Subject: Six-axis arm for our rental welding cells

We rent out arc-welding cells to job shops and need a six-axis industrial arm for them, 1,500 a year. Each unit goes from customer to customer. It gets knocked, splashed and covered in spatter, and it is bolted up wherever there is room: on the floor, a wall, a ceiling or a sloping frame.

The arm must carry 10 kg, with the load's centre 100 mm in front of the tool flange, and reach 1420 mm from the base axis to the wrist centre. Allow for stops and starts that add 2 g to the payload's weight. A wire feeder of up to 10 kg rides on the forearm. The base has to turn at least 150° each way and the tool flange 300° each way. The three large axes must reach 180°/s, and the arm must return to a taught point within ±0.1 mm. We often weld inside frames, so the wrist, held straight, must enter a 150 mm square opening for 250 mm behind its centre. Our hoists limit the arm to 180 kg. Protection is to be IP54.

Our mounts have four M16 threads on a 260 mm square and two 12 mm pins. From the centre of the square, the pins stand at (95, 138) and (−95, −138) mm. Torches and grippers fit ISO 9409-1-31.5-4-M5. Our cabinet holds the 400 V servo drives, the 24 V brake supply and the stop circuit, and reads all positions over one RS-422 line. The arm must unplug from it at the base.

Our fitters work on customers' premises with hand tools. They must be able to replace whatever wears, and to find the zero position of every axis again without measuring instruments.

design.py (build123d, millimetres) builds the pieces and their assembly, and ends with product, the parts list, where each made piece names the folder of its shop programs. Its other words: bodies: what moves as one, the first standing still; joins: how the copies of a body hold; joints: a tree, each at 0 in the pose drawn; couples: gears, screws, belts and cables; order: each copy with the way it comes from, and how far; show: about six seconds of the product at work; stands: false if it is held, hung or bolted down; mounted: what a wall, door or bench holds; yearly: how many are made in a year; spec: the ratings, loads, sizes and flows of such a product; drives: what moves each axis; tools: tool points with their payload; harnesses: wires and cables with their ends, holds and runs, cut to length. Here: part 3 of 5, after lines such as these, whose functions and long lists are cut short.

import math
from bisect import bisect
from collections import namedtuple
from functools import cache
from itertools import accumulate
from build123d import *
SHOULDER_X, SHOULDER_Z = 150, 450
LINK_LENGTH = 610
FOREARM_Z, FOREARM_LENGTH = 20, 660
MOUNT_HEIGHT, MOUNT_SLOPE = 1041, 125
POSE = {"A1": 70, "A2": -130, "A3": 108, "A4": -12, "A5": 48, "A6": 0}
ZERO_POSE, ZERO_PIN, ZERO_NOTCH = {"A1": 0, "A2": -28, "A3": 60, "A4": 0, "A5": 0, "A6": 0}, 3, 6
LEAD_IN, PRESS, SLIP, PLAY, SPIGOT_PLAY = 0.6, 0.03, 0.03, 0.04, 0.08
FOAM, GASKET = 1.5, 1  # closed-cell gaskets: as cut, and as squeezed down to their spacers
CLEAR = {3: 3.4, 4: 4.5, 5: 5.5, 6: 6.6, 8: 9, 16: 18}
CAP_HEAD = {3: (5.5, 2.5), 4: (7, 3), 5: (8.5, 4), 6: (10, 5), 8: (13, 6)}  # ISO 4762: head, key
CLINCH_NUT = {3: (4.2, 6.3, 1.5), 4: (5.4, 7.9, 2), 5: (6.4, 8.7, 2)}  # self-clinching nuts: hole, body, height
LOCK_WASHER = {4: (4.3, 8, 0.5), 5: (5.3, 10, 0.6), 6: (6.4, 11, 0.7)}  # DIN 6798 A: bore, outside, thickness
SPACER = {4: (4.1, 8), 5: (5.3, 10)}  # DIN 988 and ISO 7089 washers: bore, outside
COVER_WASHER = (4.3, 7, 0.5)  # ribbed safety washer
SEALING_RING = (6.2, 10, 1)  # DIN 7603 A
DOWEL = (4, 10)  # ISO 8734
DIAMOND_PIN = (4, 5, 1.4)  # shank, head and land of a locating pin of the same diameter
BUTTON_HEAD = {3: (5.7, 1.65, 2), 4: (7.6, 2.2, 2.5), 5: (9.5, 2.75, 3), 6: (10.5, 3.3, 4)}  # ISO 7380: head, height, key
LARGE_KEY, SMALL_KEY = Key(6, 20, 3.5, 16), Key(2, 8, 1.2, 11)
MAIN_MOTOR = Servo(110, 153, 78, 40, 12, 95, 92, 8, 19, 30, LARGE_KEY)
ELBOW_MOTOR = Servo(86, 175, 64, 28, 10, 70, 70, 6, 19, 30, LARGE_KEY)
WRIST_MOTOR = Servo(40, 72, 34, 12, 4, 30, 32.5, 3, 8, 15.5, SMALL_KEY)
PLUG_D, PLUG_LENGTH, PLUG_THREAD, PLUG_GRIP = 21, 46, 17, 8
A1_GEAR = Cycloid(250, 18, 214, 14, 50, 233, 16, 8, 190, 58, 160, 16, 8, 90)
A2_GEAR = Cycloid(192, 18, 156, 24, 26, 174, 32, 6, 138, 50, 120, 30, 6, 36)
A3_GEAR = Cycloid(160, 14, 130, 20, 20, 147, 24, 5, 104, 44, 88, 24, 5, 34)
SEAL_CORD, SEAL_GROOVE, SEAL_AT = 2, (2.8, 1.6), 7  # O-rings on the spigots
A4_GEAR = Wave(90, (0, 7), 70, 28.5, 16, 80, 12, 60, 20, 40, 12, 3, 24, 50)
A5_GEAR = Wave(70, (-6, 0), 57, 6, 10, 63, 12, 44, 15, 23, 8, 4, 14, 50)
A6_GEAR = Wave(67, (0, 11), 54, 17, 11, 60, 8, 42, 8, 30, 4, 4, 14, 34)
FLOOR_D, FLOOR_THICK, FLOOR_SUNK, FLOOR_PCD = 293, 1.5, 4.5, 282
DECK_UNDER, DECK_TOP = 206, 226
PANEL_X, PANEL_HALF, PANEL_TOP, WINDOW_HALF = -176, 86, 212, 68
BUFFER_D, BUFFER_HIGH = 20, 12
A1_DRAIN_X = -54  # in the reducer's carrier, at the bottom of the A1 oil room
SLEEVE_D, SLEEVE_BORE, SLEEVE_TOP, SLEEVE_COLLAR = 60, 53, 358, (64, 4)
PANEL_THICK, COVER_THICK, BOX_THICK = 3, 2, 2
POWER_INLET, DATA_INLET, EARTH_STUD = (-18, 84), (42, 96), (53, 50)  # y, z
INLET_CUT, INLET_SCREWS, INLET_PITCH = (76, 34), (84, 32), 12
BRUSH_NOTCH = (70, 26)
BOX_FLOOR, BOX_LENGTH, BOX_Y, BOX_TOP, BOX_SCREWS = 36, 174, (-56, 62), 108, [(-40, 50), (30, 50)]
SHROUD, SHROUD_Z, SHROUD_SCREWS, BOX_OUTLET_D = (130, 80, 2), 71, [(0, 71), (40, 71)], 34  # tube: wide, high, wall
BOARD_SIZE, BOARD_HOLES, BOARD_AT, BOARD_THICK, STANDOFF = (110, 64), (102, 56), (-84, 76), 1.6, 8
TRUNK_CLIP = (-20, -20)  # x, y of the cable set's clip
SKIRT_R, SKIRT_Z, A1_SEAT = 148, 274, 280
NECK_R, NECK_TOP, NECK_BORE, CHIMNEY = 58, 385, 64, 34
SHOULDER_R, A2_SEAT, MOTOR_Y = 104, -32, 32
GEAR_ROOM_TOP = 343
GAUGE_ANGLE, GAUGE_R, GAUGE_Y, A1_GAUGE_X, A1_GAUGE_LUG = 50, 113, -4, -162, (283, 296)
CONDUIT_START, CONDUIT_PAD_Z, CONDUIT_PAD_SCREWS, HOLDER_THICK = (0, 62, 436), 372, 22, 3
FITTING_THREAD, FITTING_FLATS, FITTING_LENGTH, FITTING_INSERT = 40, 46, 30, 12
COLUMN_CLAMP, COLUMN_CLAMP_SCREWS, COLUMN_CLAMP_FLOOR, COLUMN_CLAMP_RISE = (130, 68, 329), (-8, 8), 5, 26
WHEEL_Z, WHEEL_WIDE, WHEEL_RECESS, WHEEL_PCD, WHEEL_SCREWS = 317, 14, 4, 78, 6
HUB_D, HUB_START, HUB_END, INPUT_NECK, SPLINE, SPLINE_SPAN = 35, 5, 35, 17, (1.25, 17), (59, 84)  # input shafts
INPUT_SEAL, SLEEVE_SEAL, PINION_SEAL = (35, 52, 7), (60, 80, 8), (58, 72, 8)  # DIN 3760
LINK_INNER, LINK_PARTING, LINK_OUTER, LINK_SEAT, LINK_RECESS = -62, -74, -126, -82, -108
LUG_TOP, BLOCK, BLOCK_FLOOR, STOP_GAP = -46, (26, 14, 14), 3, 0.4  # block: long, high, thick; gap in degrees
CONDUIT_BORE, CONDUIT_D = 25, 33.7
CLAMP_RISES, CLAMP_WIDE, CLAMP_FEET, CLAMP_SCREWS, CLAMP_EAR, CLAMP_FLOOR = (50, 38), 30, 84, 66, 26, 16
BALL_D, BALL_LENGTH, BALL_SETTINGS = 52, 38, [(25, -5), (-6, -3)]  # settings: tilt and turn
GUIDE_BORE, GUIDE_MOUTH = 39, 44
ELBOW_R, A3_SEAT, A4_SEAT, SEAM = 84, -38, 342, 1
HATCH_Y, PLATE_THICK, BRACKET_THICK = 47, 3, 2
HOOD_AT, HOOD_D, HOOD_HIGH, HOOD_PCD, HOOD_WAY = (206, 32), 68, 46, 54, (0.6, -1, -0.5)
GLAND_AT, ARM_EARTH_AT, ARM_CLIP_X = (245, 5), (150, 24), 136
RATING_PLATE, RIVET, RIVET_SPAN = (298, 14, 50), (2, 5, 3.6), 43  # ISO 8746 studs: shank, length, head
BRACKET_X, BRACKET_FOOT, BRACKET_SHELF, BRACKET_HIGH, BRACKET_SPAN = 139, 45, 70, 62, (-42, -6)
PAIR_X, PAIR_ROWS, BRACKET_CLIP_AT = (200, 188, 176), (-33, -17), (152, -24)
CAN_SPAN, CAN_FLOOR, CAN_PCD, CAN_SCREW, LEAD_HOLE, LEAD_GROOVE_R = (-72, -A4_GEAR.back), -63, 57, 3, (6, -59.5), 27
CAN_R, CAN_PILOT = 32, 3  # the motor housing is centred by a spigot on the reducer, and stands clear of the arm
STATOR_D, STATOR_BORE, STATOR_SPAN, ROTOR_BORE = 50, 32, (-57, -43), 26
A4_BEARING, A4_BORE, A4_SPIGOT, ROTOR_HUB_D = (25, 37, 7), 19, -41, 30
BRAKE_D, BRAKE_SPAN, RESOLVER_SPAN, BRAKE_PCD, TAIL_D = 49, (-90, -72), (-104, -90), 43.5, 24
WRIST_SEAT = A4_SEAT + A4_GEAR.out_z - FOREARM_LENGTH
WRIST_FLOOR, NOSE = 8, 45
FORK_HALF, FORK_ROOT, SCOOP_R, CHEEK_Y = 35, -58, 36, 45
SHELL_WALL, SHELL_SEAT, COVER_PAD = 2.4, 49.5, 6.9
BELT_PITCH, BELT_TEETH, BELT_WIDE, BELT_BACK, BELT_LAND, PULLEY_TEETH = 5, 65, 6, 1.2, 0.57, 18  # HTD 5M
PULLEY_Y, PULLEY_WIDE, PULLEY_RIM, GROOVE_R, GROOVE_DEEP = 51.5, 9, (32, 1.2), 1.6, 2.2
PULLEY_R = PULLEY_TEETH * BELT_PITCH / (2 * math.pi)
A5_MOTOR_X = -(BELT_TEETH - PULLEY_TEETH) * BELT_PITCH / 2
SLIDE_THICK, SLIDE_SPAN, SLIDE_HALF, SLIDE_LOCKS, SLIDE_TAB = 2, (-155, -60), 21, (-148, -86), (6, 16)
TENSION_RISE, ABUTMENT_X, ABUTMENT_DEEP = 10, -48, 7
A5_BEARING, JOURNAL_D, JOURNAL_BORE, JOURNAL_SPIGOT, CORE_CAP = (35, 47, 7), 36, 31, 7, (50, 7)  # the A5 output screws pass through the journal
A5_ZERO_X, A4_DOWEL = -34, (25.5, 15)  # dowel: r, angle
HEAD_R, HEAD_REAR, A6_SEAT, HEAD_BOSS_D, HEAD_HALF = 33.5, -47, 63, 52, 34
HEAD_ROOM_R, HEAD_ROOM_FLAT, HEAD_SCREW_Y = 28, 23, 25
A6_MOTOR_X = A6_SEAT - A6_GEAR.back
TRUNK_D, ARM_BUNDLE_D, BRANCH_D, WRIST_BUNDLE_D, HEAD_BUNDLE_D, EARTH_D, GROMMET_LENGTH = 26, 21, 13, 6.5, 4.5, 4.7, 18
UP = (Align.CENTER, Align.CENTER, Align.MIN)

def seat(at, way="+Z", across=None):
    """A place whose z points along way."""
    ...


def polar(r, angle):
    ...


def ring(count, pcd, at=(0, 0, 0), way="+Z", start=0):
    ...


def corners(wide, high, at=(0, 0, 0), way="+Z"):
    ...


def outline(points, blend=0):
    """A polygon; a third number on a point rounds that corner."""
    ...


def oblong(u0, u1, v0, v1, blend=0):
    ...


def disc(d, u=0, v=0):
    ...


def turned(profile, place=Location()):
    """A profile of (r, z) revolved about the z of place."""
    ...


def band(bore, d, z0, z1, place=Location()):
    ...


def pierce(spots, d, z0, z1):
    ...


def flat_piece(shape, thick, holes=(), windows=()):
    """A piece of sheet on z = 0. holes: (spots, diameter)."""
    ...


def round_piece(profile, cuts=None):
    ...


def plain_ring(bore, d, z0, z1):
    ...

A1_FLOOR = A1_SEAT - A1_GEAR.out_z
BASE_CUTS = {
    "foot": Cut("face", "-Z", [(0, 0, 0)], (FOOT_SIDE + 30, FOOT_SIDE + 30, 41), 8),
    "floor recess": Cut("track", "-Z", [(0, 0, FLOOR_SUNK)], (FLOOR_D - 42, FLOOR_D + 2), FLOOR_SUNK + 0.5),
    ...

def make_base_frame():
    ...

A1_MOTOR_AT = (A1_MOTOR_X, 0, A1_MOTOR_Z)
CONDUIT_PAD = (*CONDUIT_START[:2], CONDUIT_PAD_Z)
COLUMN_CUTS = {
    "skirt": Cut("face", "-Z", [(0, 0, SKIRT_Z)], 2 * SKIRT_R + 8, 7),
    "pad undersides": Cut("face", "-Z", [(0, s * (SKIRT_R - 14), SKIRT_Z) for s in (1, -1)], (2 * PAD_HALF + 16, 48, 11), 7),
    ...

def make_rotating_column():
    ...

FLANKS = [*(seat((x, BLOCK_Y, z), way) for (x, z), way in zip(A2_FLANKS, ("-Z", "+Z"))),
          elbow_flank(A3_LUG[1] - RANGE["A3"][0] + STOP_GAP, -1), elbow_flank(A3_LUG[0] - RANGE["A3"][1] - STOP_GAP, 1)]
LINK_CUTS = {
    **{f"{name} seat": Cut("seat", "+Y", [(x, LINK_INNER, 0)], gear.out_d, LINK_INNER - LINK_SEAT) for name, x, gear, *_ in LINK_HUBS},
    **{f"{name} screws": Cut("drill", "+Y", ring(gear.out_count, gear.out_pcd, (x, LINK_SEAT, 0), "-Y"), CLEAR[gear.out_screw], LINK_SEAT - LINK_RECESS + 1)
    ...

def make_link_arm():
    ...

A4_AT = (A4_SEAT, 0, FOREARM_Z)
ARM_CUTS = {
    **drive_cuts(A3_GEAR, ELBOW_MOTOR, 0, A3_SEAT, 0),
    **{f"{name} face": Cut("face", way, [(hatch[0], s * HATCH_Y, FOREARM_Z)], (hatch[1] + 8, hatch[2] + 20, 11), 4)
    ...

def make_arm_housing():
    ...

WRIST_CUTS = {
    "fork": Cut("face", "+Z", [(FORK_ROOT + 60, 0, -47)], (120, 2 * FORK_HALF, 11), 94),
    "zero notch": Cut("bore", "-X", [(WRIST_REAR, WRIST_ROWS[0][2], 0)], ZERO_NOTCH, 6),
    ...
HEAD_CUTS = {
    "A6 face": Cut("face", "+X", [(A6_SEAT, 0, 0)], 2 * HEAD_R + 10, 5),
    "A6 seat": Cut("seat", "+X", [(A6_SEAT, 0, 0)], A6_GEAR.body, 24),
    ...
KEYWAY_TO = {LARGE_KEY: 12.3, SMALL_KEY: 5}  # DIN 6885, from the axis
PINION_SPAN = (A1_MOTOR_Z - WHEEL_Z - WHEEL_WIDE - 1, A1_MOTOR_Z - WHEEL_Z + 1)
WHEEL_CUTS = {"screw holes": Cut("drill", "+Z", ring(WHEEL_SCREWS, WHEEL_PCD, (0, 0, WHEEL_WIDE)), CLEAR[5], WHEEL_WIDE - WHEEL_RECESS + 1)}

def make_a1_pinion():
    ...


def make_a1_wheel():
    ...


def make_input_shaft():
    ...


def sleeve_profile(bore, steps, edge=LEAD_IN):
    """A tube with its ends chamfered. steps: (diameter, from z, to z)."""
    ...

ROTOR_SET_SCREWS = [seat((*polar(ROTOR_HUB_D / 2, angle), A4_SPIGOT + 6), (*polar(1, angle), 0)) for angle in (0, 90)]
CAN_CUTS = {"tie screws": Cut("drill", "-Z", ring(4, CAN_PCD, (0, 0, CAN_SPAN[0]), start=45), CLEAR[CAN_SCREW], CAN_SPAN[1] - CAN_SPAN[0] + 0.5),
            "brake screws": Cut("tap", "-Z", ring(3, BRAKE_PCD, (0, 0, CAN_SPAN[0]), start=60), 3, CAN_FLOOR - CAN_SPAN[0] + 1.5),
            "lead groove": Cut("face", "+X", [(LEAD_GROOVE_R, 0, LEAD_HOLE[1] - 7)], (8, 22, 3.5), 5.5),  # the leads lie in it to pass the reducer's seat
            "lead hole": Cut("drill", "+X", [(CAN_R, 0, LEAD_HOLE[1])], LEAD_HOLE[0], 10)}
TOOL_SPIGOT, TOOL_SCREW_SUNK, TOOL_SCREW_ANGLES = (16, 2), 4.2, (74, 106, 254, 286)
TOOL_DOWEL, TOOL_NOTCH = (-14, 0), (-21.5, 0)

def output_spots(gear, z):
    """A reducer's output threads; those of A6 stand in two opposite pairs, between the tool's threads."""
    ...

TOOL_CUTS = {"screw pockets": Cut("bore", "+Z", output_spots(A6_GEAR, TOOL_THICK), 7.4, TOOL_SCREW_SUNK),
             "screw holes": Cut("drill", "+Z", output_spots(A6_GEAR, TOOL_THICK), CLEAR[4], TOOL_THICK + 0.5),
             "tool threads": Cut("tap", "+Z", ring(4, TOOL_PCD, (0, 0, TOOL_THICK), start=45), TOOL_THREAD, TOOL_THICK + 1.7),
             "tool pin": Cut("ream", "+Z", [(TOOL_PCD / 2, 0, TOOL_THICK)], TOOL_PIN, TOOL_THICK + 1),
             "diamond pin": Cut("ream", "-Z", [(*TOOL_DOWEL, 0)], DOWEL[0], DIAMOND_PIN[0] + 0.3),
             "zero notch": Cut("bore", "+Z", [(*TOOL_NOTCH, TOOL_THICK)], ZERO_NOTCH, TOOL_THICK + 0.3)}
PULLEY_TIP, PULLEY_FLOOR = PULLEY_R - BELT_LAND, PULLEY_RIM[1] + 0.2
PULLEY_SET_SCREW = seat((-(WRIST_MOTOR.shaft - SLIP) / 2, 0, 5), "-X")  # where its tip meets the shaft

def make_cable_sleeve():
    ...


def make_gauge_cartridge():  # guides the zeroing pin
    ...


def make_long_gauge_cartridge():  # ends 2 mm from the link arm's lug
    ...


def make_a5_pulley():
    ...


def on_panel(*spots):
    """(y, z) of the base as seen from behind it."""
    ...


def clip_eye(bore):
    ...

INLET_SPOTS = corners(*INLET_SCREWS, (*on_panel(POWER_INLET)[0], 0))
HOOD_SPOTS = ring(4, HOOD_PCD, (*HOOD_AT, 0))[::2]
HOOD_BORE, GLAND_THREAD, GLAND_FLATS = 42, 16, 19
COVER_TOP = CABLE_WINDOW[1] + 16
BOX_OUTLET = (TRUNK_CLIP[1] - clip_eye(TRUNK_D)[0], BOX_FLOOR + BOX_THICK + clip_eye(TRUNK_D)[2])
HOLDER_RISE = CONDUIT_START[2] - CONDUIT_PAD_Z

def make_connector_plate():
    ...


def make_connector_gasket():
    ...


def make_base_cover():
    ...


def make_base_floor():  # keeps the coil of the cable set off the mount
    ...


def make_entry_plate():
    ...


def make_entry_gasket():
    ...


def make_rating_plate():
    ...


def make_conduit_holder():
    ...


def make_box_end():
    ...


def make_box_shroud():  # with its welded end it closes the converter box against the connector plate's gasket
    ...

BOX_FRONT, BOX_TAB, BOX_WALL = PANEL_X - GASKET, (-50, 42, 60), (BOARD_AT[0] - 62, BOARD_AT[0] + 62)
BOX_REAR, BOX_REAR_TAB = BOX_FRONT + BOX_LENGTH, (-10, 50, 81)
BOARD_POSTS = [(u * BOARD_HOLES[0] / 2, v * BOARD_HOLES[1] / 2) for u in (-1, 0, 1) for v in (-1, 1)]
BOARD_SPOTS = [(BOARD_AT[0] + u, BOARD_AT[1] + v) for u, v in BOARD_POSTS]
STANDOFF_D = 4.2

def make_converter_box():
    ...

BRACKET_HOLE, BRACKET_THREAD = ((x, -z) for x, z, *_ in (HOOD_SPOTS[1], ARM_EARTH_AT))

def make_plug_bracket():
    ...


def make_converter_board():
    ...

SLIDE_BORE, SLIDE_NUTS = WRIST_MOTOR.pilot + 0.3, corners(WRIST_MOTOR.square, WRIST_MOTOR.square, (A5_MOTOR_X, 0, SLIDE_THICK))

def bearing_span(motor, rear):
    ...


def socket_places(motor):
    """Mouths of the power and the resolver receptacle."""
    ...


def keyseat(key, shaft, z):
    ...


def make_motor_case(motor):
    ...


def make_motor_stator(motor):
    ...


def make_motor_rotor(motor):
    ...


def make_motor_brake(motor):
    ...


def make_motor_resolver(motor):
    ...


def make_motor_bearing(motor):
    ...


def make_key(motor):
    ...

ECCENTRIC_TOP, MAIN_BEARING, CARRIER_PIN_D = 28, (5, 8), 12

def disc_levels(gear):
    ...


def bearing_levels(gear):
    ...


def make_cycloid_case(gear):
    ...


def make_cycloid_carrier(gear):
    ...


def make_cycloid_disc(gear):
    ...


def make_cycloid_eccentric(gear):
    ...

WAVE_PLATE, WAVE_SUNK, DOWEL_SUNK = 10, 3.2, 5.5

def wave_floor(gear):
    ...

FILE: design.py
def make_wave_case(gear):
    body, bore, cup, way, (low, high) = (gear.body - PLAY) / 2, gear.out_d / 2 + 0.03, gear.cup / 2 + 0.2, gear.hub / 2 + 0.06, gear.flange
    ledge = gear.out_z - WAVE_PLATE + math.copysign(0.2, cup - bore)
    wide, long = (1, 3) if gear is A5_GEAR else (0.5, 0.5)  # the flange's chamfer; that of A5 clears the belt cover
    with BuildPart() as case:
        add(turned([(0, -gear.back), (body - 0.5, -gear.back), (body, 0.5 - gear.back), (body, gear.front - 0.5), (body - 0.5, gear.front), (0, gear.front)]))
        add(turned([(0, low), (gear.od / 2 - wide, low), (gear.od / 2, low + long), (gear.od / 2, high), (0, high)]))
        add(turned([(0, -gear.back), (way, -gear.back), (way, wave_floor(gear)), (cup, wave_floor(gear)), (cup, ledge), (bore, ledge),
                    (bore, gear.front), (0, gear.front)]), mode=Mode.SUBTRACT)
        pierce(ring(gear.count, gear.pcd), CLEAR[3], low, high)
        if gear is A4_GEAR:
            pierce(ring(4, CAN_PCD), CAN_SCREW, -gear.back, 9 - gear.back)
            add(turned(sleeve_profile(STATOR_D - 8, [(STATOR_D - SLIP, -gear.back - CAN_PILOT, 1 - gear.back)], 0.5)))
        elif gear is A5_GEAR:
            pierce(ring(gear.count, gear.pcd), 5.8, low, low + WAVE_SUNK)
        else:
            pierce(ring(gear.count, gear.pcd), 5.8, high - WAVE_SUNK, high)
            pierce([TOOL_NOTCH], ZERO_NOTCH, gear.out_z, high)
            pierce([(0, 0)], WRIST_MOTOR.pilot, -gear.back, 2.5 - gear.back)
            pierce(corners(WRIST_MOTOR.square, WRIST_MOTOR.square), 3, -gear.back, 8 - gear.back)
    return case.part


def make_wave_output(gear):
    """The inner ring of the crossed roller bearing, with the flexspline's cup."""
    r, cup, low, plate = (gear.out_d - PLAY) / 2, gear.cup / 2, wave_floor(gear) + 0.5, gear.out_z - WAVE_PLATE
    middle, hub = gear.hub / 2 + 0.2 if gear is A4_GEAR else 0, gear.hub / 2 + 3
    with BuildPart() as output:
        add(turned([(middle, plate), (hub, plate), (hub, plate - 0.6), (cup - 0.6, plate - 0.6), (cup - 0.6, low), (cup, low), (cup, plate), (r, plate), (r, gear.out_z - 0.5),
                    (r - 0.5, gear.out_z), (middle, gear.out_z)]))
        pierce(output_spots(gear, 0), gear.out_screw, plate + 1, gear.out_z)
        if gear is not A5_GEAR:
            pierce([TOOL_DOWEL if gear is A6_GEAR else polar(*A4_DOWEL)], DOWEL[0], gear.out_z - DOWEL_SUNK, gear.out_z)
        if gear is A6_GEAR:
            pierce([(0, 0)], gear.hub, plate, plate + 1.5)
            pierce([(0, 0)], TOOL_SPIGOT[0], gear.out_z - TOOL_SPIGOT[1] - 0.5, gear.out_z)
    return output.part


def make_wave_generator(gear):
    low, shaft = wave_floor(gear) + 0.5, WRIST_MOTOR.shaft
    with BuildPart() as generator:
        add(band(0, gear.cup - 1.4, low + 1, low + 7))
        if gear is A4_GEAR:
            add(band(0, gear.hub - SLIP, A4_SPIGOT, gear.out_z - 1))
            pierce([(0, 0)], A4_BORE, A4_SPIGOT, gear.out_z)
        elif gear is A5_GEAR:
            add(band(0, gear.hub, CHEEK_Y - PULLEY_Y, low + 7))
            add(band(0, shaft - SLIP, -WRIST_MOTOR.shaft_l, low))
            extrude(keyseat(SMALL_KEY, shaft, -SMALL_KEY.middle), SMALL_KEY.side, mode=Mode.SUBTRACT)
        else:
            add(band(0, gear.hub, low - 1.5, low + 10))
            pierce([(0, 0)], shaft, low - 2, low + 10)
            extrude(oblong(0, KEYWAY_TO[SMALL_KEY], -SMALL_KEY.side / 2, SMALL_KEY.side / 2), -gear.back, mode=Mode.SUBTRACT)
    return generator.part


# ================================================================ bought parts of the A4 motor
def make_a4_stator():
    (z0, z1), r, bore = STATOR_SPAN, (STATOR_D - PLAY) / 2, STATOR_BORE / 2
    return round_piece([(bore, z0), (bore + 1, z0), (bore + 1, z0 - 4, 1.5), (r - 2, z0 - 4, 1), (r - 2, z0), (r, z0),
                        (r, z1), (r - 2, z1), (r - 2, z1 + 4, 1.5), (bore + 1, z1 + 4, 1.5), (bore + 1, z1), (bore, z1)])


def make_hollow_body(span):
    """The fixed part of the A4 brake or resolver."""
    with BuildPart() as body:
        add(round_piece(sleeve_profile(STATOR_BORE + 0.6, [(BRAKE_D, *span)])))
        pierce(CAN_CUTS["brake screws"].spots, CLEAR[3], *span)
    return body.part


def make_hollow_hub(span):
    return round_piece(sleeve_profile(TAIL_D, [(STATOR_BORE, span[0], span[1] - 1), (28, span[1] - 1, span[1])], 0.3))


# ================================================================ standard parts
def hexagon(flats, z=0):
    with BuildSketch(Plane.XY.offset(z)) as shape:
        RegularPolygon(flats / 2, 6, major_radius=False)
    return shape.sketch


@cache
def make_screw(standard, d, length):
    tip = [(0, -length), (0.4 * d, -length), (d / 2, 0.1 * d - length), (d / 2, 0)]
    with BuildPart() as screw:
        if standard == "ISO4762":
            head, key = CAP_HEAD[d]
            add(turned([*tip, (head / 2, 0), (head / 2, 0.9 * d), (0.45 * head, d), (0, d)]))
            extrude(hexagon(key, d), -0.55 * d, mode=Mode.SUBTRACT)
        elif standard == "ISO7380":
            head, high, key = BUTTON_HEAD[d]
            add(turned([*tip, (head / 2, 0), (head / 2, 0.2 * high), (0.38 * head, 0.7 * high), (0.25 * head, high), (0, high)]))
            extrude(hexagon(key, high), -0.6 * high, mode=Mode.SUBTRACT)
        elif standard == "ISO4026":
            add(turned([*tip, (0, 0)]))
            extrude(hexagon(d / 2), -0.4 * length, mode=Mode.SUBTRACT)
        else:
            add(turned([*tip, (0, 0)]))
            extrude(hexagon(CAP_HEAD[d][0]), 0.7 * d)
    return screw.part


@cache
def make_o_ring(bore):
    with BuildPart() as seal:
        Torus((bore + SEAL_CORD) / 2, SEAL_CORD / 2)
    return seal.part


def make_spigot_o_ring(spigot):  # as fitted, stretched onto the groove's root
    return make_o_ring(spigot - 2 * SEAL_GROOVE[1])


@cache
def make_shaft_seal(size):
    bore, r, wide = size[0] / 2, size[1] / 2, size[2]
    return round_piece([(bore + 1, 0), (r, 0), (r, wide), (r - 1.5, wide), (r - 1.5, 2), (bore + 2.5, 2), (bore + 2.5, wide - 1), (bore - 0.2, wide - 2)])


def make_sealing_cap():  # a cup, 0.3 over its bore; its steel insert is left out
    r, wide = CORE_CAP[0] / 2 + 0.15, CORE_CAP[1]
    return round_piece([(r - 1.3, 0), (r - 0.5, 0), (r, 1), (r, wide), (0, wide), (0, wide - 1.3), (r - 1.3, wide - 1.3)])


def make_a4_bearing_ring(outer):
    bore, d, wide = A4_BEARING
    split = bore + (d - bore) / 3
    return plain_ring(split + 0.06, d, 0, wide) if outer else plain_ring(bore, split, 0, wide)


def make_a5_bearing_ring(outer):  # the row of balls is a bead on the inner ring
    bore, d, wide = A5_BEARING
    gap = 0.03 * outer
    split, back = bore / 2 + (d - bore) / 6 + gap, (d if outer else bore) / 2
    race = [(split, 0.3 * wide - gap), (split + 1.5, 0.3 * wide - gap), (split + 1.5, 0.7 * wide + gap), (split, 0.7 * wide + gap)]
    return round_piece([(back, 0), (split, 0), *race, (split, wide), (back, wide)])


def make_hole_plug():  # shuts the A5 zero hole
    r = ZERO_PIN / 2
    return round_piece([(0, -5), (r - 0.3, -5), (r + 0.2, -4), (r + 0.2, 0), (2 * r, 0), (2 * r, 1.5, 0.8), (0, 1.5)])


@cache
def make_oil_plug():  # DIN 908 M10x1
    with BuildPart() as plug:
        add(turned([(0, -8), (4.4, -8), (5, -7.4), (5, 0), (7, 0), (7, 2.5), (6.5, 3), (0, 3)]))
        extrude(hexagon(5, 3), -5, mode=Mode.SUBTRACT)
    return plug.part


@cache
def make_stop_buffer():
    return round_piece([(0, -7), (3, -7), (3, 0), (BUFFER_D / 2, 0), (BUFFER_D / 2, BUFFER_HIGH, 5), (0, BUFFER_HIGH)])


@cache
def make_stop_block():
    long, high, thick = BLOCK
    with BuildPart() as block:
        extrude(oblong(-long / 2, long / 2, -high / 2, high / 2, 1.5), thick)
        pierce([(0, 0)], CLEAR[4], 0, thick)
        pierce([(0, 0)], 8, BLOCK_FLOOR, thick)
    return block.part


@cache
def make_motor_plug():
    r, end = PLUG_D / 2, PLUG_LENGTH - PLUG_GRIP
    return round_piece([(0, 0), (PLUG_THREAD / 2, 0), (PLUG_THREAD / 2, -PLUG_GRIP), (r, -PLUG_GRIP, 1), (r, 8, 1), (r - 1.5, 8), (r - 1.5, end - 12), (r - 0.5, end - 12),
                        (r - 0.5, end - 4), (r - 4, end), (0, end)])


def make_column_clamp():  # its hinged lid is drawn shut, without the ribs that grip the corrugations
    r, holes = CONDUIT_D / 2 + 3.5, [(u, 0) for u in COLUMN_CLAMP_SCREWS]
    with BuildPart() as clamp:
        with BuildSketch(Plane.YZ):
            add(outline([(-r + 3, 0), (r - 3, 0), (r, COLUMN_CLAMP_RISE), (-r, COLUMN_CLAMP_RISE)]))
            add(disc(2 * r + 0.4, 0, COLUMN_CLAMP_RISE))
            add(disc(CONDUIT_D, 0, COLUMN_CLAMP_RISE), mode=Mode.SUBTRACT)
        extrude(amount=CLAMP_WIDE / 2, both=True)
        pierce(holes, CLEAR[5], 0, 2 * COLUMN_CLAMP_RISE)
        pierce(holes, 10, COLUMN_CLAMP_FLOOR, 2 * COLUMN_CLAMP_RISE)
    return clamp.part


BALL_SLEEVES = [Pos(0, 0, rise) * Rot(0, tilt, turn) * seat((0, 0, 0), "+X") for rise, (tilt, turn) in zip(CLAMP_RISES, BALL_SETTINGS)]


def make_link_clamp(sliding):  # its lid is drawn shut on the ball sleeve, which it locks at the angle set
    r, rise, sleeve, end = BALL_D / 2 + 2, CLAMP_RISES[sliding], BALL_SLEEVES[sliding], BALL_LENGTH / 2
    ears = [(0, s * CLAMP_SCREWS / 2) for s in (1, -1)]
    with BuildPart() as clamp:
        with BuildSketch(Plane.YZ):
            add(outline([(-r + 3, 0), (r - 3, 0), (r - 0.2, rise), (0.2 - r, rise)]))
            add(disc(2 * r, 0, rise))
            add(outline([(-CLAMP_FEET / 2, 0), (CLAMP_FEET / 2, 0), (CLAMP_FEET / 2, CLAMP_EAR, 3), (-CLAMP_FEET / 2, CLAMP_EAR, 3)]))
        extrude(amount=CLAMP_WIDE / 2, both=True)
        add(turned([(0, -end), (BALL_D / 2 - 2.5, -end, 1), (BALL_D / 2, 0, BALL_D), (BALL_D / 2 - 2.5, end, 1), (0, end)], sleeve))
        if sliding:
            add(turned([(0, -r), (GUIDE_MOUTH / 2, -r), (GUIDE_BORE / 2, 0, 100), (GUIDE_MOUTH / 2, r), (0, r)], sleeve), mode=Mode.SUBTRACT)
        else:
            add(band(0, CONDUIT_D, -r, r, sleeve), mode=Mode.SUBTRACT)
        pierce(ears, CLEAR[6], 0, CLAMP_EAR)
        pierce(ears, 11, CLAMP_FLOOR, 2 * rise)
    return clamp.part


HOOD_PIVOT, HOOD_REACH, HOOD_ROOM = (-6, 2, 26), 40, 35
HOOD_OUTLET, OUTLET_D = seat((3, 1 - HOOD_D / 2, 13), "-Y"), 19  # of the A3 cables
HOOD_MOUTH = seat(HOOD_PIVOT, (HOOD_WAY[0], HOOD_WAY[2], -HOOD_WAY[1]))


def make_conduit_flange():
    with BuildPart() as hood:
        add(turned([(0, 0), (HOOD_D / 2, 0), (HOOD_D / 2, 8), (HOOD_D / 2 - 3, HOOD_HIGH, 6), (0, HOOD_HIGH)]))
        add(turned([(0, 4), (CONDUIT_D / 2 + 3, 4), (CONDUIT_D / 2 + 3, HOOD_REACH, 1.5), (0, HOOD_REACH)], HOOD_MOUTH))
        add(band(0, CONDUIT_D, 0, 60, HOOD_MOUTH), mode=Mode.SUBTRACT)
        add(turned([(0, 0), (HOOD_BORE / 2, 0), (HOOD_BORE / 2, HOOD_ROOM, 12), (0, HOOD_ROOM)]), mode=Mode.SUBTRACT)
        add(band(0, OUTLET_D, -HOOD_D / 2, 5, HOOD_OUTLET), mode=Mode.SUBTRACT)
        pierce(ring(2, HOOD_PCD), 4, 0, 10)
    return hood.part

def make_conduit_fitting():
    r, bore = FITTING_THREAD / 2, CONDUIT_D / 2
    with BuildPart() as fitting:
        add(band(0, 2 * r, -HOLDER_THICK - 7, 0))
        add(turned([(0, 0), (r + 2, 0), (r + 2, FITTING_LENGTH, 2), (0, FITTING_LENGTH)]))
        extrude(hexagon(FITTING_FLATS), 6)
        add(turned([(0, -HOLDER_THICK - 7), (bore - 1, -HOLDER_THICK - 7), (bore - 3, 0), (bore, 0), (bore, FITTING_LENGTH), (0, FITTING_LENGTH)]), mode=Mode.SUBTRACT)
    return fitting.part


def make_fitting_nut():
    return flat_piece(hexagon(FITTING_FLATS), 5, [([(0, 0)], FITTING_THREAD)])


def make_cable_gland():
    with BuildPart() as gland:
        add(turned([(0, -7), (GLAND_THREAD / 2, -7), (GLAND_THREAD / 2, 0), (9, 0), (9, 23, 4), (0, 23)]))
        extrude(hexagon(GLAND_FLATS), 5.5)
        extrude(hexagon(GLAND_FLATS, 9), 8)
        pierce([(0, 0)], 11, -7, 0)
        pierce([(0, 0)], EARTH_D, 0, 23)
    return gland.part


@cache
def make_gland_nut():
    return flat_piece(hexagon(GLAND_FLATS), 3, [([(0, 0)], GLAND_THREAD)])


@cache
def make_cable_clip(bore, screw):  # DIN 3016
    x, _, z = clip_eye(bore)
    with BuildPart() as clip:
        with BuildSketch(Plane.XZ):
            add(oblong(-6, x, 0, 1.5))
            add(disc(bore + 2.9, x, z))
            add(disc(bore - 0.1, x, z), mode=Mode.SUBTRACT)
        extrude(amount=6, both=True)
        pierce([(0, 0)], CLEAR[screw], 0, 2)
    return clip.part


def make_grommet(bore, d, length):
    """A rubber plug for a hole of d, which squeezes its wall by an eighth, or by 0.8 at most."""
    return round_piece(sleeve_profile(bore, [(d + min((d - bore) / 7, 1.6), -length, 0)], min(1, (d - bore) / 8)))


INLET_DEEP, DATA_DEEP = 14, 10
INLET_SOCKETS = [((k - 2.5) * INLET_PITCH, 0, -INLET_DEEP) for k in range(6)]


def make_power_inlet():
    with BuildPart() as inlet:
        extrude(oblong(-47, 47, -22, 22, 4), 4)
        extrude(oblong(-37.5, 37.5, -19, 19, 4), 26)
        extrude(oblong(0.5 - INLET_CUT[0] / 2, INLET_CUT[0] / 2 - 0.5, 0.5 - INLET_CUT[1] / 2, INLET_CUT[1] / 2 - 0.5, 2), -INLET_DEEP)
        extrude(Plane.XY.offset(26) * oblong(-35, 35, -16.5, 16.5, 2), -12, mode=Mode.SUBTRACT)
        with Locations((0, 0, 14)):
            with GridLocations(INLET_PITCH, 0, 6, 1):
                Box(9, 28, 8, align=UP)
        with Locations(*INLET_SOCKETS):
            Box(10, 14.2, 9.2, align=UP, mode=Mode.SUBTRACT)
        pierce(corners(*INLET_SCREWS), CLEAR[3], 0, 4)
    return inlet.part


def make_data_inlet():
    with BuildPart() as inlet:
        add(turned([(0, -DATA_DEEP), (GLAND_THREAD / 2, -DATA_DEEP), (GLAND_THREAD / 2, 1), (6, 1), (6, 15), (5, 15), (5, 6), (0, 6)]))
        extrude(hexagon(19), 4)
    return inlet.part


def make_brush_strip():
    with BuildPart() as brush:
        with BuildSketch(Plane.YZ):
            add(oblong(-6, 5, -1.5, COVER_THICK + 1.5, 0.6))
            add(oblong(4, BRUSH_NOTCH[1], 0.2, COVER_THICK))
            add(oblong(-7, 0, 0, COVER_THICK), mode=Mode.SUBTRACT)
        extrude(amount=BRUSH_NOTCH[0] / 2 - 1.2, both=True)
    return brush.part


@cache
def make_clinch_nut(d):
    hole, body, high = CLINCH_NUT[d]
    return round_piece([(d / 2, -0.9), (hole / 2, -0.9), (hole / 2, 0), (body / 2, 0), (body / 2, high), (d / 2, high)])


def make_lock_washer(d):
    bore, outside, thick = LOCK_WASHER[d]
    with BuildPart() as washer:
        add(band(bore, outside, 0, thick))
        with PolarLocations(outside / 2, 11):
            Box(2, 0.3, thick, align=UP, mode=Mode.SUBTRACT)
    return washer.part


@cache
def make_standoff():
    return plain_ring(3, STANDOFF_D, 0, STANDOFF + BOX_THICK)


def make_toothed_belt():
    span, wrap = -A5_MOTOR_X, math.pi * PULLEY_R

    def along(s):
        """The place s along the pitch line from the top of the motor's pulley, with its x pointing outward."""
        lap, s = divmod(s, span + wrap)
        half = Pos(span / 2, 0) * Rot(0, 0, 180 * lap) * Pos(min(s, span) - span / 2, 0)
        return half * Rot(0, 0, 90 - math.degrees(max(s - span, 0) / PULLEY_R)) * Pos(PULLEY_TIP, 0)

    tooth = outline([(0.5, -1.5), (0.5, 1.5), (0.2 - GROOVE_DEEP, 1.5, 1.45), (0.2 - GROOVE_DEEP, -1.5, 1.45)])
    with BuildPart() as belt:
        with BuildSketch():
            with Locations((span / 2, 0)):
                SlotCenterToCenter(span, 2 * (PULLEY_R + BELT_BACK))
                SlotCenterToCenter(span, 2 * PULLEY_TIP, mode=Mode.SUBTRACT)
            with Locations(*[along((k + 0.5) * BELT_PITCH) for k in range(BELT_TEETH)]):
                add(tooth)
        extrude(amount=BELT_WIDE)
    return belt.part


@cache
def make_dowel():
    r, length = DOWEL[0] / 2, DOWEL[1]
    return round_piece([(0, 0), (r - 0.3, 0), (r, 0.6), (r, length - 0.6), (r - 0.3, length), (0, length)])


def make_diamond_pin():  # relieved along x, so that it clocks the flange and leaves the centring to the spigot
    r, (shank, head, land) = DOWEL[0] / 2, DIAMOND_PIN
    fit = r - SLIP / 6
    with BuildPart() as pin:
        add(turned([(0, -head), (fit - 0.5, -head), (fit, 1 - head), (fit, 0), (0, 0)]))
        extrude(outline([(s * u, v) for s in (1, -1) for u, v in [(land / 2, -r), (0.7 * r, 0), (land / 2, r)][::s]]), -head, mode=Mode.INTERSECT)
        add(turned([(0, 0), (r + PRESS / 3, 0), (r + PRESS / 3, shank - 0.6), (r - 0.3, shank), (0, shank)]))
    return pin.part


@cache
def make_drive_stud():  # its three ridges are drawn as an oversize
    r, length, head = (RIVET[0] + PRESS) / 2, RIVET[1], RIVET[2] / 2
    return round_piece([(0, -length), (r - 0.3, -length), (r, 0.6 - length), (r, 0), (head, 0), (head - 0.3, 0.7), (head / 2, 1.2), (0, 1.3)])


def make_abutment_pin():  # ISO 8740; the three ridges that bite into its hole are drawn as an oversize
    return round_piece([(0, 0), (2.5, 0), (3 + PRESS / 2, 1), (3 + PRESS / 2, 19), (2.5, 20), (0, 20)])


# ================================================================ places
COLUMN = Pos(0, 0, MOUNT_HEIGHT) * Rot(0, MOUNT_SLOPE, 0)
BASE = COLUMN * Rot(0, 0, -POSE["A1"])
LINK = COLUMN * Pos(SHOULDER_X, 0, SHOULDER_Z) * Rot(0, POSE["A2"], 0)
ARM = LINK * Pos(LINK_LENGTH, 0, 0) * Rot(0, POSE["A3"], 0)
WRIST = ARM * Pos(FOREARM_LENGTH, 0, FOREARM_Z) * Rot(POSE["A4"], 0, 0)
HEAD = WRIST * Rot(0, POSE["A5"], 0)
TOOL = HEAD * Rot(POSE["A6"], 0, 0)
FLIP = Rot(180, 0, 0)

A1_CASE, A1_OUT = (link * seat((0, 0, A1_SEAT), "-Z") for link in (COLUMN, BASE))
A2_CASE, A2_OUT = COLUMN * seat((SHOULDER_X, A2_SEAT, SHOULDER_Z), "-Y"), LINK * seat((0, A2_SEAT, 0), "-Y")
A3_CASE, A3_OUT = ARM * seat((0, A3_SEAT, 0), "-Y"), LINK * seat((LINK_LENGTH, A3_SEAT, 0), "-Y")
A4_CASE, A4_OUT = ARM * seat(A4_AT, "+X"), WRIST * seat((A4_SEAT - FOREARM_LENGTH, 0, 0), "+X")
A5_CASE, A5_OUT = (link * seat((0, CHEEK_Y, 0), "-Y") for link in (WRIST, HEAD))
A6_CASE, A6_OUT = (link * seat((A6_SEAT, 0, 0), "+X") for link in (HEAD, TOOL))
A1_MOTOR = COLUMN * seat(A1_MOTOR_AT, "-Z")
A2_MOTOR = COLUMN * seat((SHOULDER_X, MOTOR_Y, SHOULDER_Z), "-Y", "-X")
A3_MOTOR = ARM * seat((0, MOTOR_Y, 0), "-Y", "-Z")
A4_MOTOR = A4_CASE * Rot(0, 0, 45)
A5_MOTOR = WRIST * seat((A5_MOTOR_X, CHEEK_Y, 0), "+Y")
A5_INPUT = A5_CASE * Rot(0, 0, 180 / PULLEY_TEETH)
A6_MOTOR = HEAD * seat((A6_MOTOR_X, 0, 0), "+X", "-Y")
WHEEL = COLUMN * Pos(0, 0, WHEEL_Z)
PANEL = BASE * seat((PANEL_X, 0, 0), "-X", "-Y")
PANEL_FACE = PANEL * Pos(0, 0, GASKET + PANEL_THICK)
BOARD = BASE * seat((BOARD_AT[0], BOX_Y[1] - BOX_THICK - STANDOFF, BOARD_AT[1]), "-Y")
ENTRY = ARM * seat((0, -HATCH_Y, 0), "-Y")
ENTRY_FACE = ENTRY * Pos(0, 0, GASKET + PLATE_THICK)
HATCH = ARM * seat((0, HATCH_Y, 2 * FOREARM_Z), "+Y")
BELT_CHEEK, CABLE_CHEEK = WRIST * seat((0, CHEEK_Y, 0), "+Y"), WRIST * seat((0, -CHEEK_Y, 0), "-Y")
JOURNAL = HEAD * seat((0, -HEAD_HALF, 0), "-Y")
TUBE = WRIST * seat((WRIST_SEAT + WRIST_FLOOR, 0, 0), "+X")
FLANGE = A6_OUT * Pos(0, 0, A6_GEAR.out_z)
GROMMET = COLUMN * Pos(0, 0, NECK_TOP - 1)
CLAMPS = [LINK * seat(at, "-Y") for at in LINK_CUTS["clamp faces"].spots]
FRONT_CLAMP = COLUMN * seat(COLUMN_CLAMP, "+X")
HOLDER = COLUMN * seat(CONDUIT_PAD, "+Y", "-X")
FITTING = HOLDER * Pos(0, HOLDER_RISE, HOLDER_THICK)
BOX_BACK = BASE * seat((BOX_REAR, 0, 0), "+X")
HEAD_GROMMET = JOURNAL * Pos(0, 0, -1)
INLET, HOOD = PANEL_FACE * Pos(*on_panel(POWER_INLET)[0]), ENTRY_FACE * Pos(*HOOD_AT)
BRACKET = ENTRY * Pos(0, 0, GASKET) * FLIP
BRACKET_CLIP = BRACKET * Pos(*BRACKET_CLIP_AT, BRACKET_HIGH)
BASE_CLIP = BASE * seat((*TRUNK_CLIP, BOX_FLOOR + BOX_THICK), "+Z", "-Y")
ARM_CLIP = ARM * seat(ARM_CUTS["clip screw"].spots[0], "-Z", "-Y")
WRIST_CLIP = WRIST * seat(WRIST_CUTS["clip screw"].spots[0], "-Y", "-Z")


def mouths(link, cuts, *names, rise=0):
    """Places at the mouths of machined holes, rise above them."""
    return [link * seat(at, cuts[name].way) * Pos(0, 0, rise) for name in names for at in cuts[name].spots]


def onto(place, spots, z, turn=Location()):
    return [place * Pos(x, y, z) * turn for x, y, *_ in spots]


OIL_PLUGS = [*mouths(COLUMN, COLUMN_CUTS, "A1 filler", "A1 side plug", "A2 filler", "A2 drain"), *mouths(ARM, ARM_CUTS, "filler", "drain"),
             A1_OUT * Pos(A1_DRAIN_X, 0, A1_GEAR.out_z)]
A1_GAUGE, LONG_GAUGES = COLUMN * Pos(A1_GAUGE_X, 0, A1_GAUGE_LUG[1]), mouths(COLUMN, COLUMN_CUTS, "A2 gauge") + mouths(ARM, ARM_CUTS, "A3 gauge")
BUFFERS, STOPS = mouths(COLUMN, COLUMN_CUTS, "buffer face -Y", "buffer face +Y"), [LINK * flank for flank in FLANKS]
SHAFT_ENDS = [A1_MOTOR * Pos(0, 0, PINION_SPAN[1]), *(motor * Pos(0, 0, SPLINE_SPAN[1]) for motor in (A2_MOTOR, A3_MOTOR))]
SHAFT_SCREWS = [[place * Pos(0, 0, SEALING_RING[2])] for place in SHAFT_ENDS]
PLUGS = [place * mouth for place, motor in ((A1_MOTOR, MAIN_MOTOR), (A2_MOTOR, MAIN_MOTOR), (A3_MOTOR, ELBOW_MOTOR)) for mouth in socket_places(motor)]
BASE_EARTH, ARM_EARTH = PANEL * Pos(*on_panel(EARTH_STUD)[0], GASKET) * FLIP, ENTRY_FACE * Pos(*ARM_EARTH_AT)
LARGE_NUTS = [BASE_CLIP * Pos(0, 0, -BOX_THICK) * FLIP, PANEL_FACE * Pos(*on_panel(EARTH_STUD)[0])]
SMALL_NUTS = [*(BASE * seat((BOX_FRONT + BOX_THICK, y, z), "+X") for y, z in BOX_SCREWS), BRACKET * Pos(*BRACKET_THREAD, BRACKET_THICK),
              BRACKET_CLIP * Pos(0, 0, -BRACKET_THICK) * FLIP, BELT_CHEEK * seat((SLIDE_SPAN[1], 0, TENSION_RISE), "+X"),
              *onto(BOX_BACK, SHROUD_SCREWS, -BOX_THICK, FLIP)]
BONDING = mouths(BASE, BASE_CUTS, "bonding screw")[0]
BELT_SEATS, CABLE_SEATS = (mouths(WRIST, WRIST_CUTS, f"{cover} cover screws", rise=SHELL_SEAT - CHEEK_Y) for cover in ("belt", "cable"))
PULLEYS = [A5_MOTOR * Pos(0, 0, PULLEY_Y - CHEEK_Y), A5_INPUT * Pos(0, 0, CHEEK_Y - PULLEY_Y - PULLEY_WIDE)]
PULLEY_SCREWS = [place * PULLEY_SET_SCREW * Pos(0, 0, 6) for place in PULLEYS]
LEAD_GROMMET = A4_MOTOR * seat((LEAD_GROOVE_R, 0, LEAD_HOLE[1]), "+X")
WRIST_SQUARE = corners(WRIST_MOTOR.square, WRIST_MOTOR.square)

# The screws of the reducers and of the tool flange are class 12.9.
Screws = namedtuple("Screws", "standard d length body places")
SCREWS = {
    "A1 carrier screw": Screws("ISO4762", 8, 30, "base", onto(BASE, BASE_CUTS["reducer screws"].spots, DECK_UNDER, FLIP)),
    "Bonding screw": Screws("ISO7380", 6, 8, "base", [BONDING * Pos(0, 0, LOCK_WASHER[6][2])]),
    "Base cover screw": Screws("ISO7380", 6, 8, "base", mouths(BASE, BASE_CUTS, "cover screws", rise=COVER_THICK)),
    "Floor screw": Screws("ISO7380", 4, 8, "base", mouths(BASE, BASE_CUTS, "floor screws", rise=FLOOR_THICK)),
    "Connector plate screw": Screws("ISO7380", 5, 12, "base", mouths(BASE, BASE_CUTS, "panel screws", rise=GASKET + PANEL_THICK)),
    "Inlet screw": Screws("ISO4762", 3, 8, "base", onto(PANEL_FACE, INLET_SPOTS, 4)),
    "Box screw": Screws("ISO7380", 4, 8, "base", onto(PANEL_FACE, on_panel(*BOX_SCREWS), 0)),
    "Shroud screw": Screws("ISO7380", 4, 8, "base", onto(BOX_BACK, SHROUD_SCREWS, PLATE_THICK)),
    "Base earth screw": Screws("ISO7380", 5, 6, "base", [BASE_EARTH * Pos(0, 0, LOCK_WASHER[5][2])]),
    "Board screw": Screws("ISO7380", 3, 6, "base", onto(BOARD, BOARD_POSTS, BOARD_THICK)),
    "Base clip screw": Screws("ISO7380", 5, 6, "base", [BASE_CLIP * Pos(0, 0, 1.5)]),
    "A1 case screw": Screws("ISO4762", 8, 30, "column", mouths(COLUMN, COLUMN_CUTS, "A1 screws", rise=A1_GEAR.flange)),
    "A1 wheel screw": Screws("ISO4762", 5, 20, "A1 input", mouths(WHEEL, WHEEL_CUTS, "screw holes")),
    "A1 pinion screw": Screws("ISO4762", 6, 70, "A1 rotor", SHAFT_SCREWS[0]),
    "A1 motor screw": Screws("ISO4762", 8, 25, "column", mouths(COLUMN, COLUMN_CUTS, "A1 motor screws", rise=MAIN_MOTOR.flange)),
    "A2 case screw": Screws("ISO4762", 6, 30, "column", mouths(COLUMN, COLUMN_CUTS, "reducer screws", rise=A2_GEAR.flange)),
    "A2 shaft screw": Screws("ISO4762", 6, 65, "A2 rotor", SHAFT_SCREWS[1]),
    "A2 motor screw": Screws("ISO4762", 8, 25, "column", mouths(COLUMN, COLUMN_CUTS, "motor screws", rise=MAIN_MOTOR.flange)),
    "Column clamp screw": Screws("ISO7380", 5, 12, "column", mouths(COLUMN, COLUMN_CUTS, "clamp screws", rise=COLUMN_CLAMP_FLOOR)),
    "Holder screw": Screws("ISO4762", 6, 12, "column", mouths(COLUMN, COLUMN_CUTS, "holder screws", rise=HOLDER_THICK)),
    "A2 hub screw": Screws("ISO4762", 6, 40, "link arm", onto(A2_OUT, output_spots(A2_GEAR, 0), A2_SEAT - LINK_RECESS)),
    "A3 hub screw": Screws("ISO4762", 5, 35, "link arm", onto(A3_OUT, output_spots(A3_GEAR, 0), A3_SEAT - LINK_RECESS)),
    "Stop screw": Screws("ISO7380", 4, 10, "link arm", [place * Pos(0, 0, BLOCK_FLOOR) for place in STOPS]),
    "Link clamp screw": Screws("ISO4762", 6, 25, "link arm", mouths(LINK, LINK_CUTS, "clamp screws", rise=CLAMP_FLOOR)),
    "A3 case screw": Screws("ISO4762", 5, 25, "arm", mouths(ARM, ARM_CUTS, "reducer screws", rise=A3_GEAR.flange)),
    "A3 shaft screw": Screws("ISO4762", 6, 65, "A3 rotor", SHAFT_SCREWS[2]),
    "A3 motor screw": Screws("ISO4762", 6, 20, "arm", mouths(ARM, ARM_CUTS, "motor screws", rise=ELBOW_MOTOR.flange)),
    "Entry plate screw": Screws("ISO7380", 4, 10, "arm", mouths(ARM, ARM_CUTS, "plate screws", rise=GASKET + PLATE_THICK)),
    "Hatch screw": Screws("ISO7380", 4, 10, "arm", mouths(ARM, ARM_CUTS, "hatch screws", rise=GASKET + PLATE_THICK)),
    "Conduit flange screw": Screws("ISO7380", 4, 12, "arm", [*onto(ENTRY, HOOD_SPOTS[:1], GASKET, FLIP), *onto(BRACKET, [BRACKET_HOLE], BRACKET_THICK)]),
    "Bracket clip screw": Screws("ISO7380", 4, 6, "arm", [BRACKET_CLIP * Pos(0, 0, 1.5)]),
    "Arm earth screw": Screws("ISO7380", 4, 8, "arm", [ARM_EARTH * Pos(0, 0, LOCK_WASHER[4][2])]),
    "Arm clip screw": Screws("ISO7380", 4, 8, "arm", [ARM_CLIP * Pos(0, 0, 1.5)]),
    "A4 case screw": Screws("ISO4762", 3, 16, "arm", mouths(ARM, ARM_CUTS, "A4 screws", rise=A4_GEAR.flange[1])),
    "A4 set screw": Screws("ISO4026", 3, 3, "A4 rotor", [A4_MOTOR * place * Pos(0, 0, -SLIP / 2) for place in ROTOR_SET_SCREWS]),
    "A4 motor screw": Screws("ISO4762", CAN_SCREW, 50, "arm", mouths(A4_MOTOR, CAN_CUTS, "tie screws")),
    "A4 brake screw": Screws("ISO4762", 3, 40, "arm", mouths(A4_MOTOR, CAN_CUTS, "brake screws", rise=CAN_SPAN[0] - RESOLVER_SPAN[0])),
    "A4 output screw": Screws("ISO4762", 3, 16, "wrist", onto(TUBE, output_spots(A4_GEAR, 0), 0)),
    "A5 case screw": Screws("ISO4762", 3, 8, "wrist", mouths(WRIST, WRIST_CUTS, "A5 screws", rise=A5_GEAR.back - WAVE_SUNK)),
    "A5 motor screw": Screws("ISO4762", 3, 8, "wrist", onto(A5_MOTOR, WRIST_SQUARE, -WRIST_MOTOR.flange, FLIP)),
    "Slide lock screw": Screws("ISO4762", 3, 6, "wrist", mouths(WRIST, WRIST_CUTS, "lock screws", rise=SLIDE_THICK)),
    "Tension screw": Screws("ISO4017", 4, 16, "wrist", [BELT_CHEEK * seat((ABUTMENT_X - 3 - 16, 0, TENSION_RISE), "-X")]),
    "Wrist clip screw": Screws("ISO7380", 4, 8, "wrist", [WRIST_CLIP * Pos(0, 0, 1.5)]),
    "Belt cover screw": Screws("ISO4762", 4, 14, "wrist", [place * Pos(0, 0, COVER_WASHER[2]) for place in BELT_SEATS]),
    "Cable cover screw": Screws("ISO4762", 4, 14, "wrist", [place * Pos(0, 0, COVER_WASHER[2]) for place in CABLE_SEATS]),
    "A5 output screw": Screws("ISO4762", 4, 10, "head", onto(A5_OUT, output_spots(A5_GEAR, 0), CHEEK_Y - HEAD_SCREW_Y)),
    "A6 case screw": Screws("ISO4762", 3, 16, "head", mouths(HEAD, HEAD_CUTS, "A6 screws", rise=A6_GEAR.front - WAVE_SUNK)),
    "A6 motor screw": Screws("ISO4762", 3, 10, "head", onto(A6_MOTOR, WRIST_SQUARE, -WRIST_MOTOR.flange, FLIP)),
    "Tool flange screw": Screws("ISO4762", 4, 12, "flange", mouths(FLANGE, TOOL_CUTS, "screw holes", rise=-TOOL_SCREW_SUNK)),
}


def screws(name):
    return [place * make_screw(*SCREWS[name][:3]) for place in SCREWS[name].places]


def motor_bearings(motor, *places):
    return [place * Pos(0, 0, bearing_span(motor, rear)[0]) * make_motor_bearing(motor) for place in places for rear in (False, True)]


def main_bearings(gear, place):
    race = plain_ring(gear.out_d, gear.out_d + 2 * MAIN_BEARING[0], 0, MAIN_BEARING[1])
    return [place * Pos(0, 0, z) * race for z in bearing_levels(gear)]


def discs(gear, place):
    return [place * Pos(0, 0, z) * Rot(0, 0, turn) * make_cycloid_disc(gear) for z, turn in zip(disc_levels(gear), (0, 180))]


if __name__ == "__main__":
    input_shaft, pulley, gauge = make_input_shaft(), make_a5_pulley(), make_long_gauge_cartridge()
    large_spacer, small_spacer = (plain_ring(*SPACER[d], 0, GASKET) for d in (5, 4))
    cover_washer, sealing_ring = (plain_ring(bore, d, 0, thick) for bore, d, thick in (COVER_WASHER, SEALING_RING))
    assembly = Compound(children=[
        BASE * make_base_frame(),  # Base frame-1
        BASE * Pos(0, 0, A1_FLOOR) * make_cable_sleeve(),  # Cable sleeve-1
        PANEL * make_base_cover(),  # Base cover-1
        BASE * Pos(0, 0, FLOOR_SUNK - FLOOR_THICK) * make_base_floor(),  # Base floor-1
        PANEL * Pos(0, COVER_TOP - BRUSH_NOTCH[1]) * make_brush_strip(),  # Brush strip-1
        PANEL * make_connector_gasket(),  # Connector gasket-1
        PANEL * Pos(0, 0, GASKET) * make_connector_plate(),  # Connector plate-1
        INLET * make_power_inlet(),  # Motor inlet-1
        PANEL_FACE * Pos(*on_panel(DATA_INLET)[0]) * make_data_inlet(),  # Data inlet-1
        BASE * make_converter_box(),  # Converter box-1
        BASE * seat((PANEL_X, 0, 0), "+X") * make_box_shroud(),  # Box shroud-1
        BOX_BACK * make_box_end(),  # Box end-1
        BOX_BACK * Pos(*BOX_OUTLET, PLATE_THICK + 2) * make_grommet(TRUNK_D, BOX_OUTLET_D, PLATE_THICK + 4),  # Box grommet-1
        *[BASE * seat((x, BOX_Y[1], z), "-Y") * make_standoff() for x, z in BOARD_SPOTS],  # Standoff
        BOARD * make_converter_board(),  # Converter board-1
        BASE_CLIP * make_cable_clip(TRUNK_D, 5),  # Base clip-1
        *[place * make_clinch_nut(5) for place in LARGE_NUTS],  # Large clinch nut
        *[place * make_clinch_nut(4) for place in SMALL_NUTS],  # Small clinch nut
        *[BELT_CHEEK * Pos(at) * make_clinch_nut(3) for at in SLIDE_NUTS],  # Slide clinch nut
        *[place * large_spacer for place in mouths(BASE, BASE_CUTS, "panel screws")],  # Large spacer washer
        *[place * small_spacer for place in mouths(ARM, ARM_CUTS, "plate screws", "hatch screws")],  # Small spacer washer
        *[place * cover_washer for place in BELT_SEATS + CABLE_SEATS],  # Cover lock washer
        BONDING * make_lock_washer(6),  # Bonding lock washer-1
        BASE_EARTH * make_lock_washer(5),  # Base earth lock washer-1
        ARM_EARTH * make_lock_washer(4),  # Arm earth lock washer-1
        COLUMN * make_rotating_column(),  # Rotating column-1
        WHEEL * make_a1_wheel(),  # A1 wheel-1
        A1_MOTOR * make_a1_pinion(),  # A1 pinion-1
        A1_CASE * Pos(0, 0, -SEAL_AT) * make_spigot_o_ring(A1_GEAR.body),  # A1 O-ring-1
        A2_CASE * Pos(0, 0, -SEAL_AT) * make_spigot_o_ring(A2_GEAR.body),  # A2 O-ring-1
        A3_CASE * Pos(0, 0, -SEAL_AT) * make_spigot_o_ring(A3_GEAR.body),  # A3 O-ring-1
        A1_OUT * Pos(0, 0, A1_GEAR.out_z - SEAL_AT) * make_o_ring(SLEEVE_D - 1),  # Sleeve O-ring-1
        COLUMN * seat((0, 0, GEAR_ROOM_TOP + SLEEVE_SEAL[2] + 2), "-Z") * make_shaft_seal(SLEEVE_SEAL),  # Sleeve seal-1
        GROMMET * make_grommet(TRUNK_D, NECK_BORE, GROMMET_LENGTH),  # Column grommet-1
        FRONT_CLAMP * make_column_clamp(),  # Column clamp-1
        HOLDER * make_conduit_holder(),  # Conduit holder-1
        FITTING * make_conduit_fitting(),  # Conduit fitting-1
        FITTING * Pos(0, 0, -HOLDER_THICK) * FLIP * make_fitting_nut(),  # Fitting nut-1
        FITTING * Pos(0, 0, FITTING_INSERT) * make_grommet(ARM_BUNDLE_D, CONDUIT_D, FITTING_INSERT),  # Conduit seal-1
        A1_CASE * make_cycloid_case(A1_GEAR),  # A1 reducer case-1
        A1_OUT * make_cycloid_carrier(A1_GEAR),  # A1 reducer carrier-1
        A1_CASE * make_cycloid_eccentric(A1_GEAR),  # A1 reducer eccentric-1
        *discs(A1_GEAR, A1_OUT),  # A1 reducer disc
        *main_bearings(A1_GEAR, A1_CASE),  # A1 reducer bearing
        A2_CASE * make_cycloid_case(A2_GEAR),  # A2 reducer case-1
        A2_OUT * make_cycloid_carrier(A2_GEAR),  # A2 reducer carrier-1
        A2_MOTOR * Pos(0, 0, MOTOR_Y - A2_SEAT) * make_cycloid_eccentric(A2_GEAR),  # A2 reducer eccentric-1
        *discs(A2_GEAR, A2_OUT),  # A2 reducer disc
        *main_bearings(A2_GEAR, A2_CASE),  # A2 reducer bearing
        A3_CASE * make_cycloid_case(A3_GEAR),  # A3 reducer case-1
        A3_OUT * make_cycloid_carrier(A3_GEAR),  # A3 reducer carrier-1
        A3_MOTOR * Pos(0, 0, MOTOR_Y - A3_SEAT) * make_cycloid_eccentric(A3_GEAR),  # A3 reducer eccentric-1
        *discs(A3_GEAR, A3_OUT),  # A3 reducer disc
        *main_bearings(A3_GEAR, A3_CASE),  # A3 reducer bearing
        *[place * make_motor_case(MAIN_MOTOR) for place in (A1_MOTOR, A2_MOTOR)],  # Main motor case
        *[place * make_motor_stator(MAIN_MOTOR) for place in (A1_MOTOR, A2_MOTOR)],  # Main motor stator
        *[place * make_motor_rotor(MAIN_MOTOR) for place in (A1_MOTOR, A2_MOTOR)],  # Main motor rotor
        *[place * make_motor_brake(MAIN_MOTOR) for place in (A1_MOTOR, A2_MOTOR)],  # Main motor brake
        *[place * make_motor_resolver(MAIN_MOTOR) for place in (A1_MOTOR, A2_MOTOR)],  # Main motor resolver
        *motor_bearings(MAIN_MOTOR, A1_MOTOR, A2_MOTOR),  # Main motor bearing
        A3_MOTOR * make_motor_case(ELBOW_MOTOR),  # Elbow motor case-1
        A3_MOTOR * make_motor_stator(ELBOW_MOTOR),  # Elbow motor stator-1
        A3_MOTOR * make_motor_rotor(ELBOW_MOTOR),  # Elbow motor rotor-1
        A3_MOTOR * make_motor_brake(ELBOW_MOTOR),  # Elbow motor brake-1
        A3_MOTOR * make_motor_resolver(ELBOW_MOTOR),  # Elbow motor resolver-1
        *motor_bearings(ELBOW_MOTOR, A3_MOTOR),  # Elbow motor bearing
        *[place * make_motor_case(WRIST_MOTOR) for place in (A5_MOTOR, A6_MOTOR)],  # Wrist motor case
        *[place * make_motor_stator(WRIST_MOTOR) for place in (A5_MOTOR, A6_MOTOR)],  # Wrist motor stator
        *[place * make_motor_rotor(WRIST_MOTOR) for place in (A5_MOTOR, A6_MOTOR)],  # Wrist motor rotor
        *[place * make_motor_brake(WRIST_MOTOR) for place in (A5_MOTOR, A6_MOTOR)],  # Wrist motor brake
        *[place * make_motor_resolver(WRIST_MOTOR) for place in (A5_MOTOR, A6_MOTOR)],  # Wrist motor resolver
        *motor_bearings(WRIST_MOTOR, A5_MOTOR, A6_MOTOR),  # Wrist motor bearing
        *[place * Pos(0, 0, 3) * make_spigot_o_ring(MAIN_MOTOR.pilot) for place in (A1_MOTOR, A2_MOTOR)],  # Main motor O-ring
        A3_MOTOR * Pos(0, 0, 3) * make_spigot_o_ring(ELBOW_MOTOR.pilot),  # Elbow motor O-ring-1

        *[place * make_key(MAIN_MOTOR) for place in (A1_MOTOR, A2_MOTOR, A3_MOTOR)],  # Large key
        *[place * make_key(WRIST_MOTOR) for place in (A5_MOTOR, A6_MOTOR, A5_INPUT * FLIP)],  # Small key
        *[place * input_shaft for place in (A2_MOTOR, A3_MOTOR)],  # Input shaft
        *[place * Pos(0, 0, 8) * make_shaft_seal(INPUT_SEAL) for place in (A2_MOTOR, A3_MOTOR)],  # Input seal
        A1_MOTOR * Pos(0, 0, 8) * make_shaft_seal(PINION_SEAL),  # Pinion seal-1
        *[place * sealing_ring for place in SHAFT_ENDS],  # Sealing ring
        A4_OUT * Pos(*polar(*A4_DOWEL), A4_GEAR.out_z - DOWEL_SUNK) * make_dowel(),  # Dowel-1
        FLANGE * Pos(*TOOL_DOWEL) * make_diamond_pin(),  # Diamond pin-1
        *[place * make_motor_plug() for place in PLUGS],  # Motor plug
        *[place * make_oil_plug() for place in OIL_PLUGS],  # Oil plug
        *[place * make_stop_buffer() for place in BUFFERS],  # Stop buffer
        *[place * make_stop_block() for place in STOPS],  # Stop block
        A1_GAUGE * make_gauge_cartridge(),  # Gauge cartridge-1
        *[place * gauge for place in LONG_GAUGES],  # Long gauge cartridge
        LINK * make_link_arm(),  # Link arm-1
        CLAMPS[0] * make_link_clamp(False),  # Link clamp-1
        CLAMPS[1] * make_link_clamp(True),  # Sliding link clamp-1
        ARM * make_arm_housing(),  # Arm housing-1
        ENTRY * make_entry_gasket(),  # Entry gasket-1
        ENTRY * Pos(0, 0, GASKET) * make_entry_plate(),  # Entry plate-1
        HOOD * make_conduit_flange(),  # Conduit flange-1
        BRACKET * make_plug_bracket(),  # Plug bracket-1
        BRACKET_CLIP * make_cable_clip(WRIST_BUNDLE_D, 4),  # Bracket clip-1
        ENTRY_FACE * Pos(*GLAND_AT) * make_cable_gland(),  # Cable gland-1
        ENTRY * Pos(*GLAND_AT, GASKET - 3) * make_gland_nut(),  # Gland nut-1
        PANEL * Pos(*on_panel(DATA_INLET)[0], GASKET - 3) * make_gland_nut(),  # Gland nut-2
        HOOD * HOOD_OUTLET * make_grommet(BRANCH_D, OUTLET_D, 6),  # Outlet grommet-1
        ENTRY * Pos(0, 0, 2) * make_rating_plate(),  # Rating plate-1
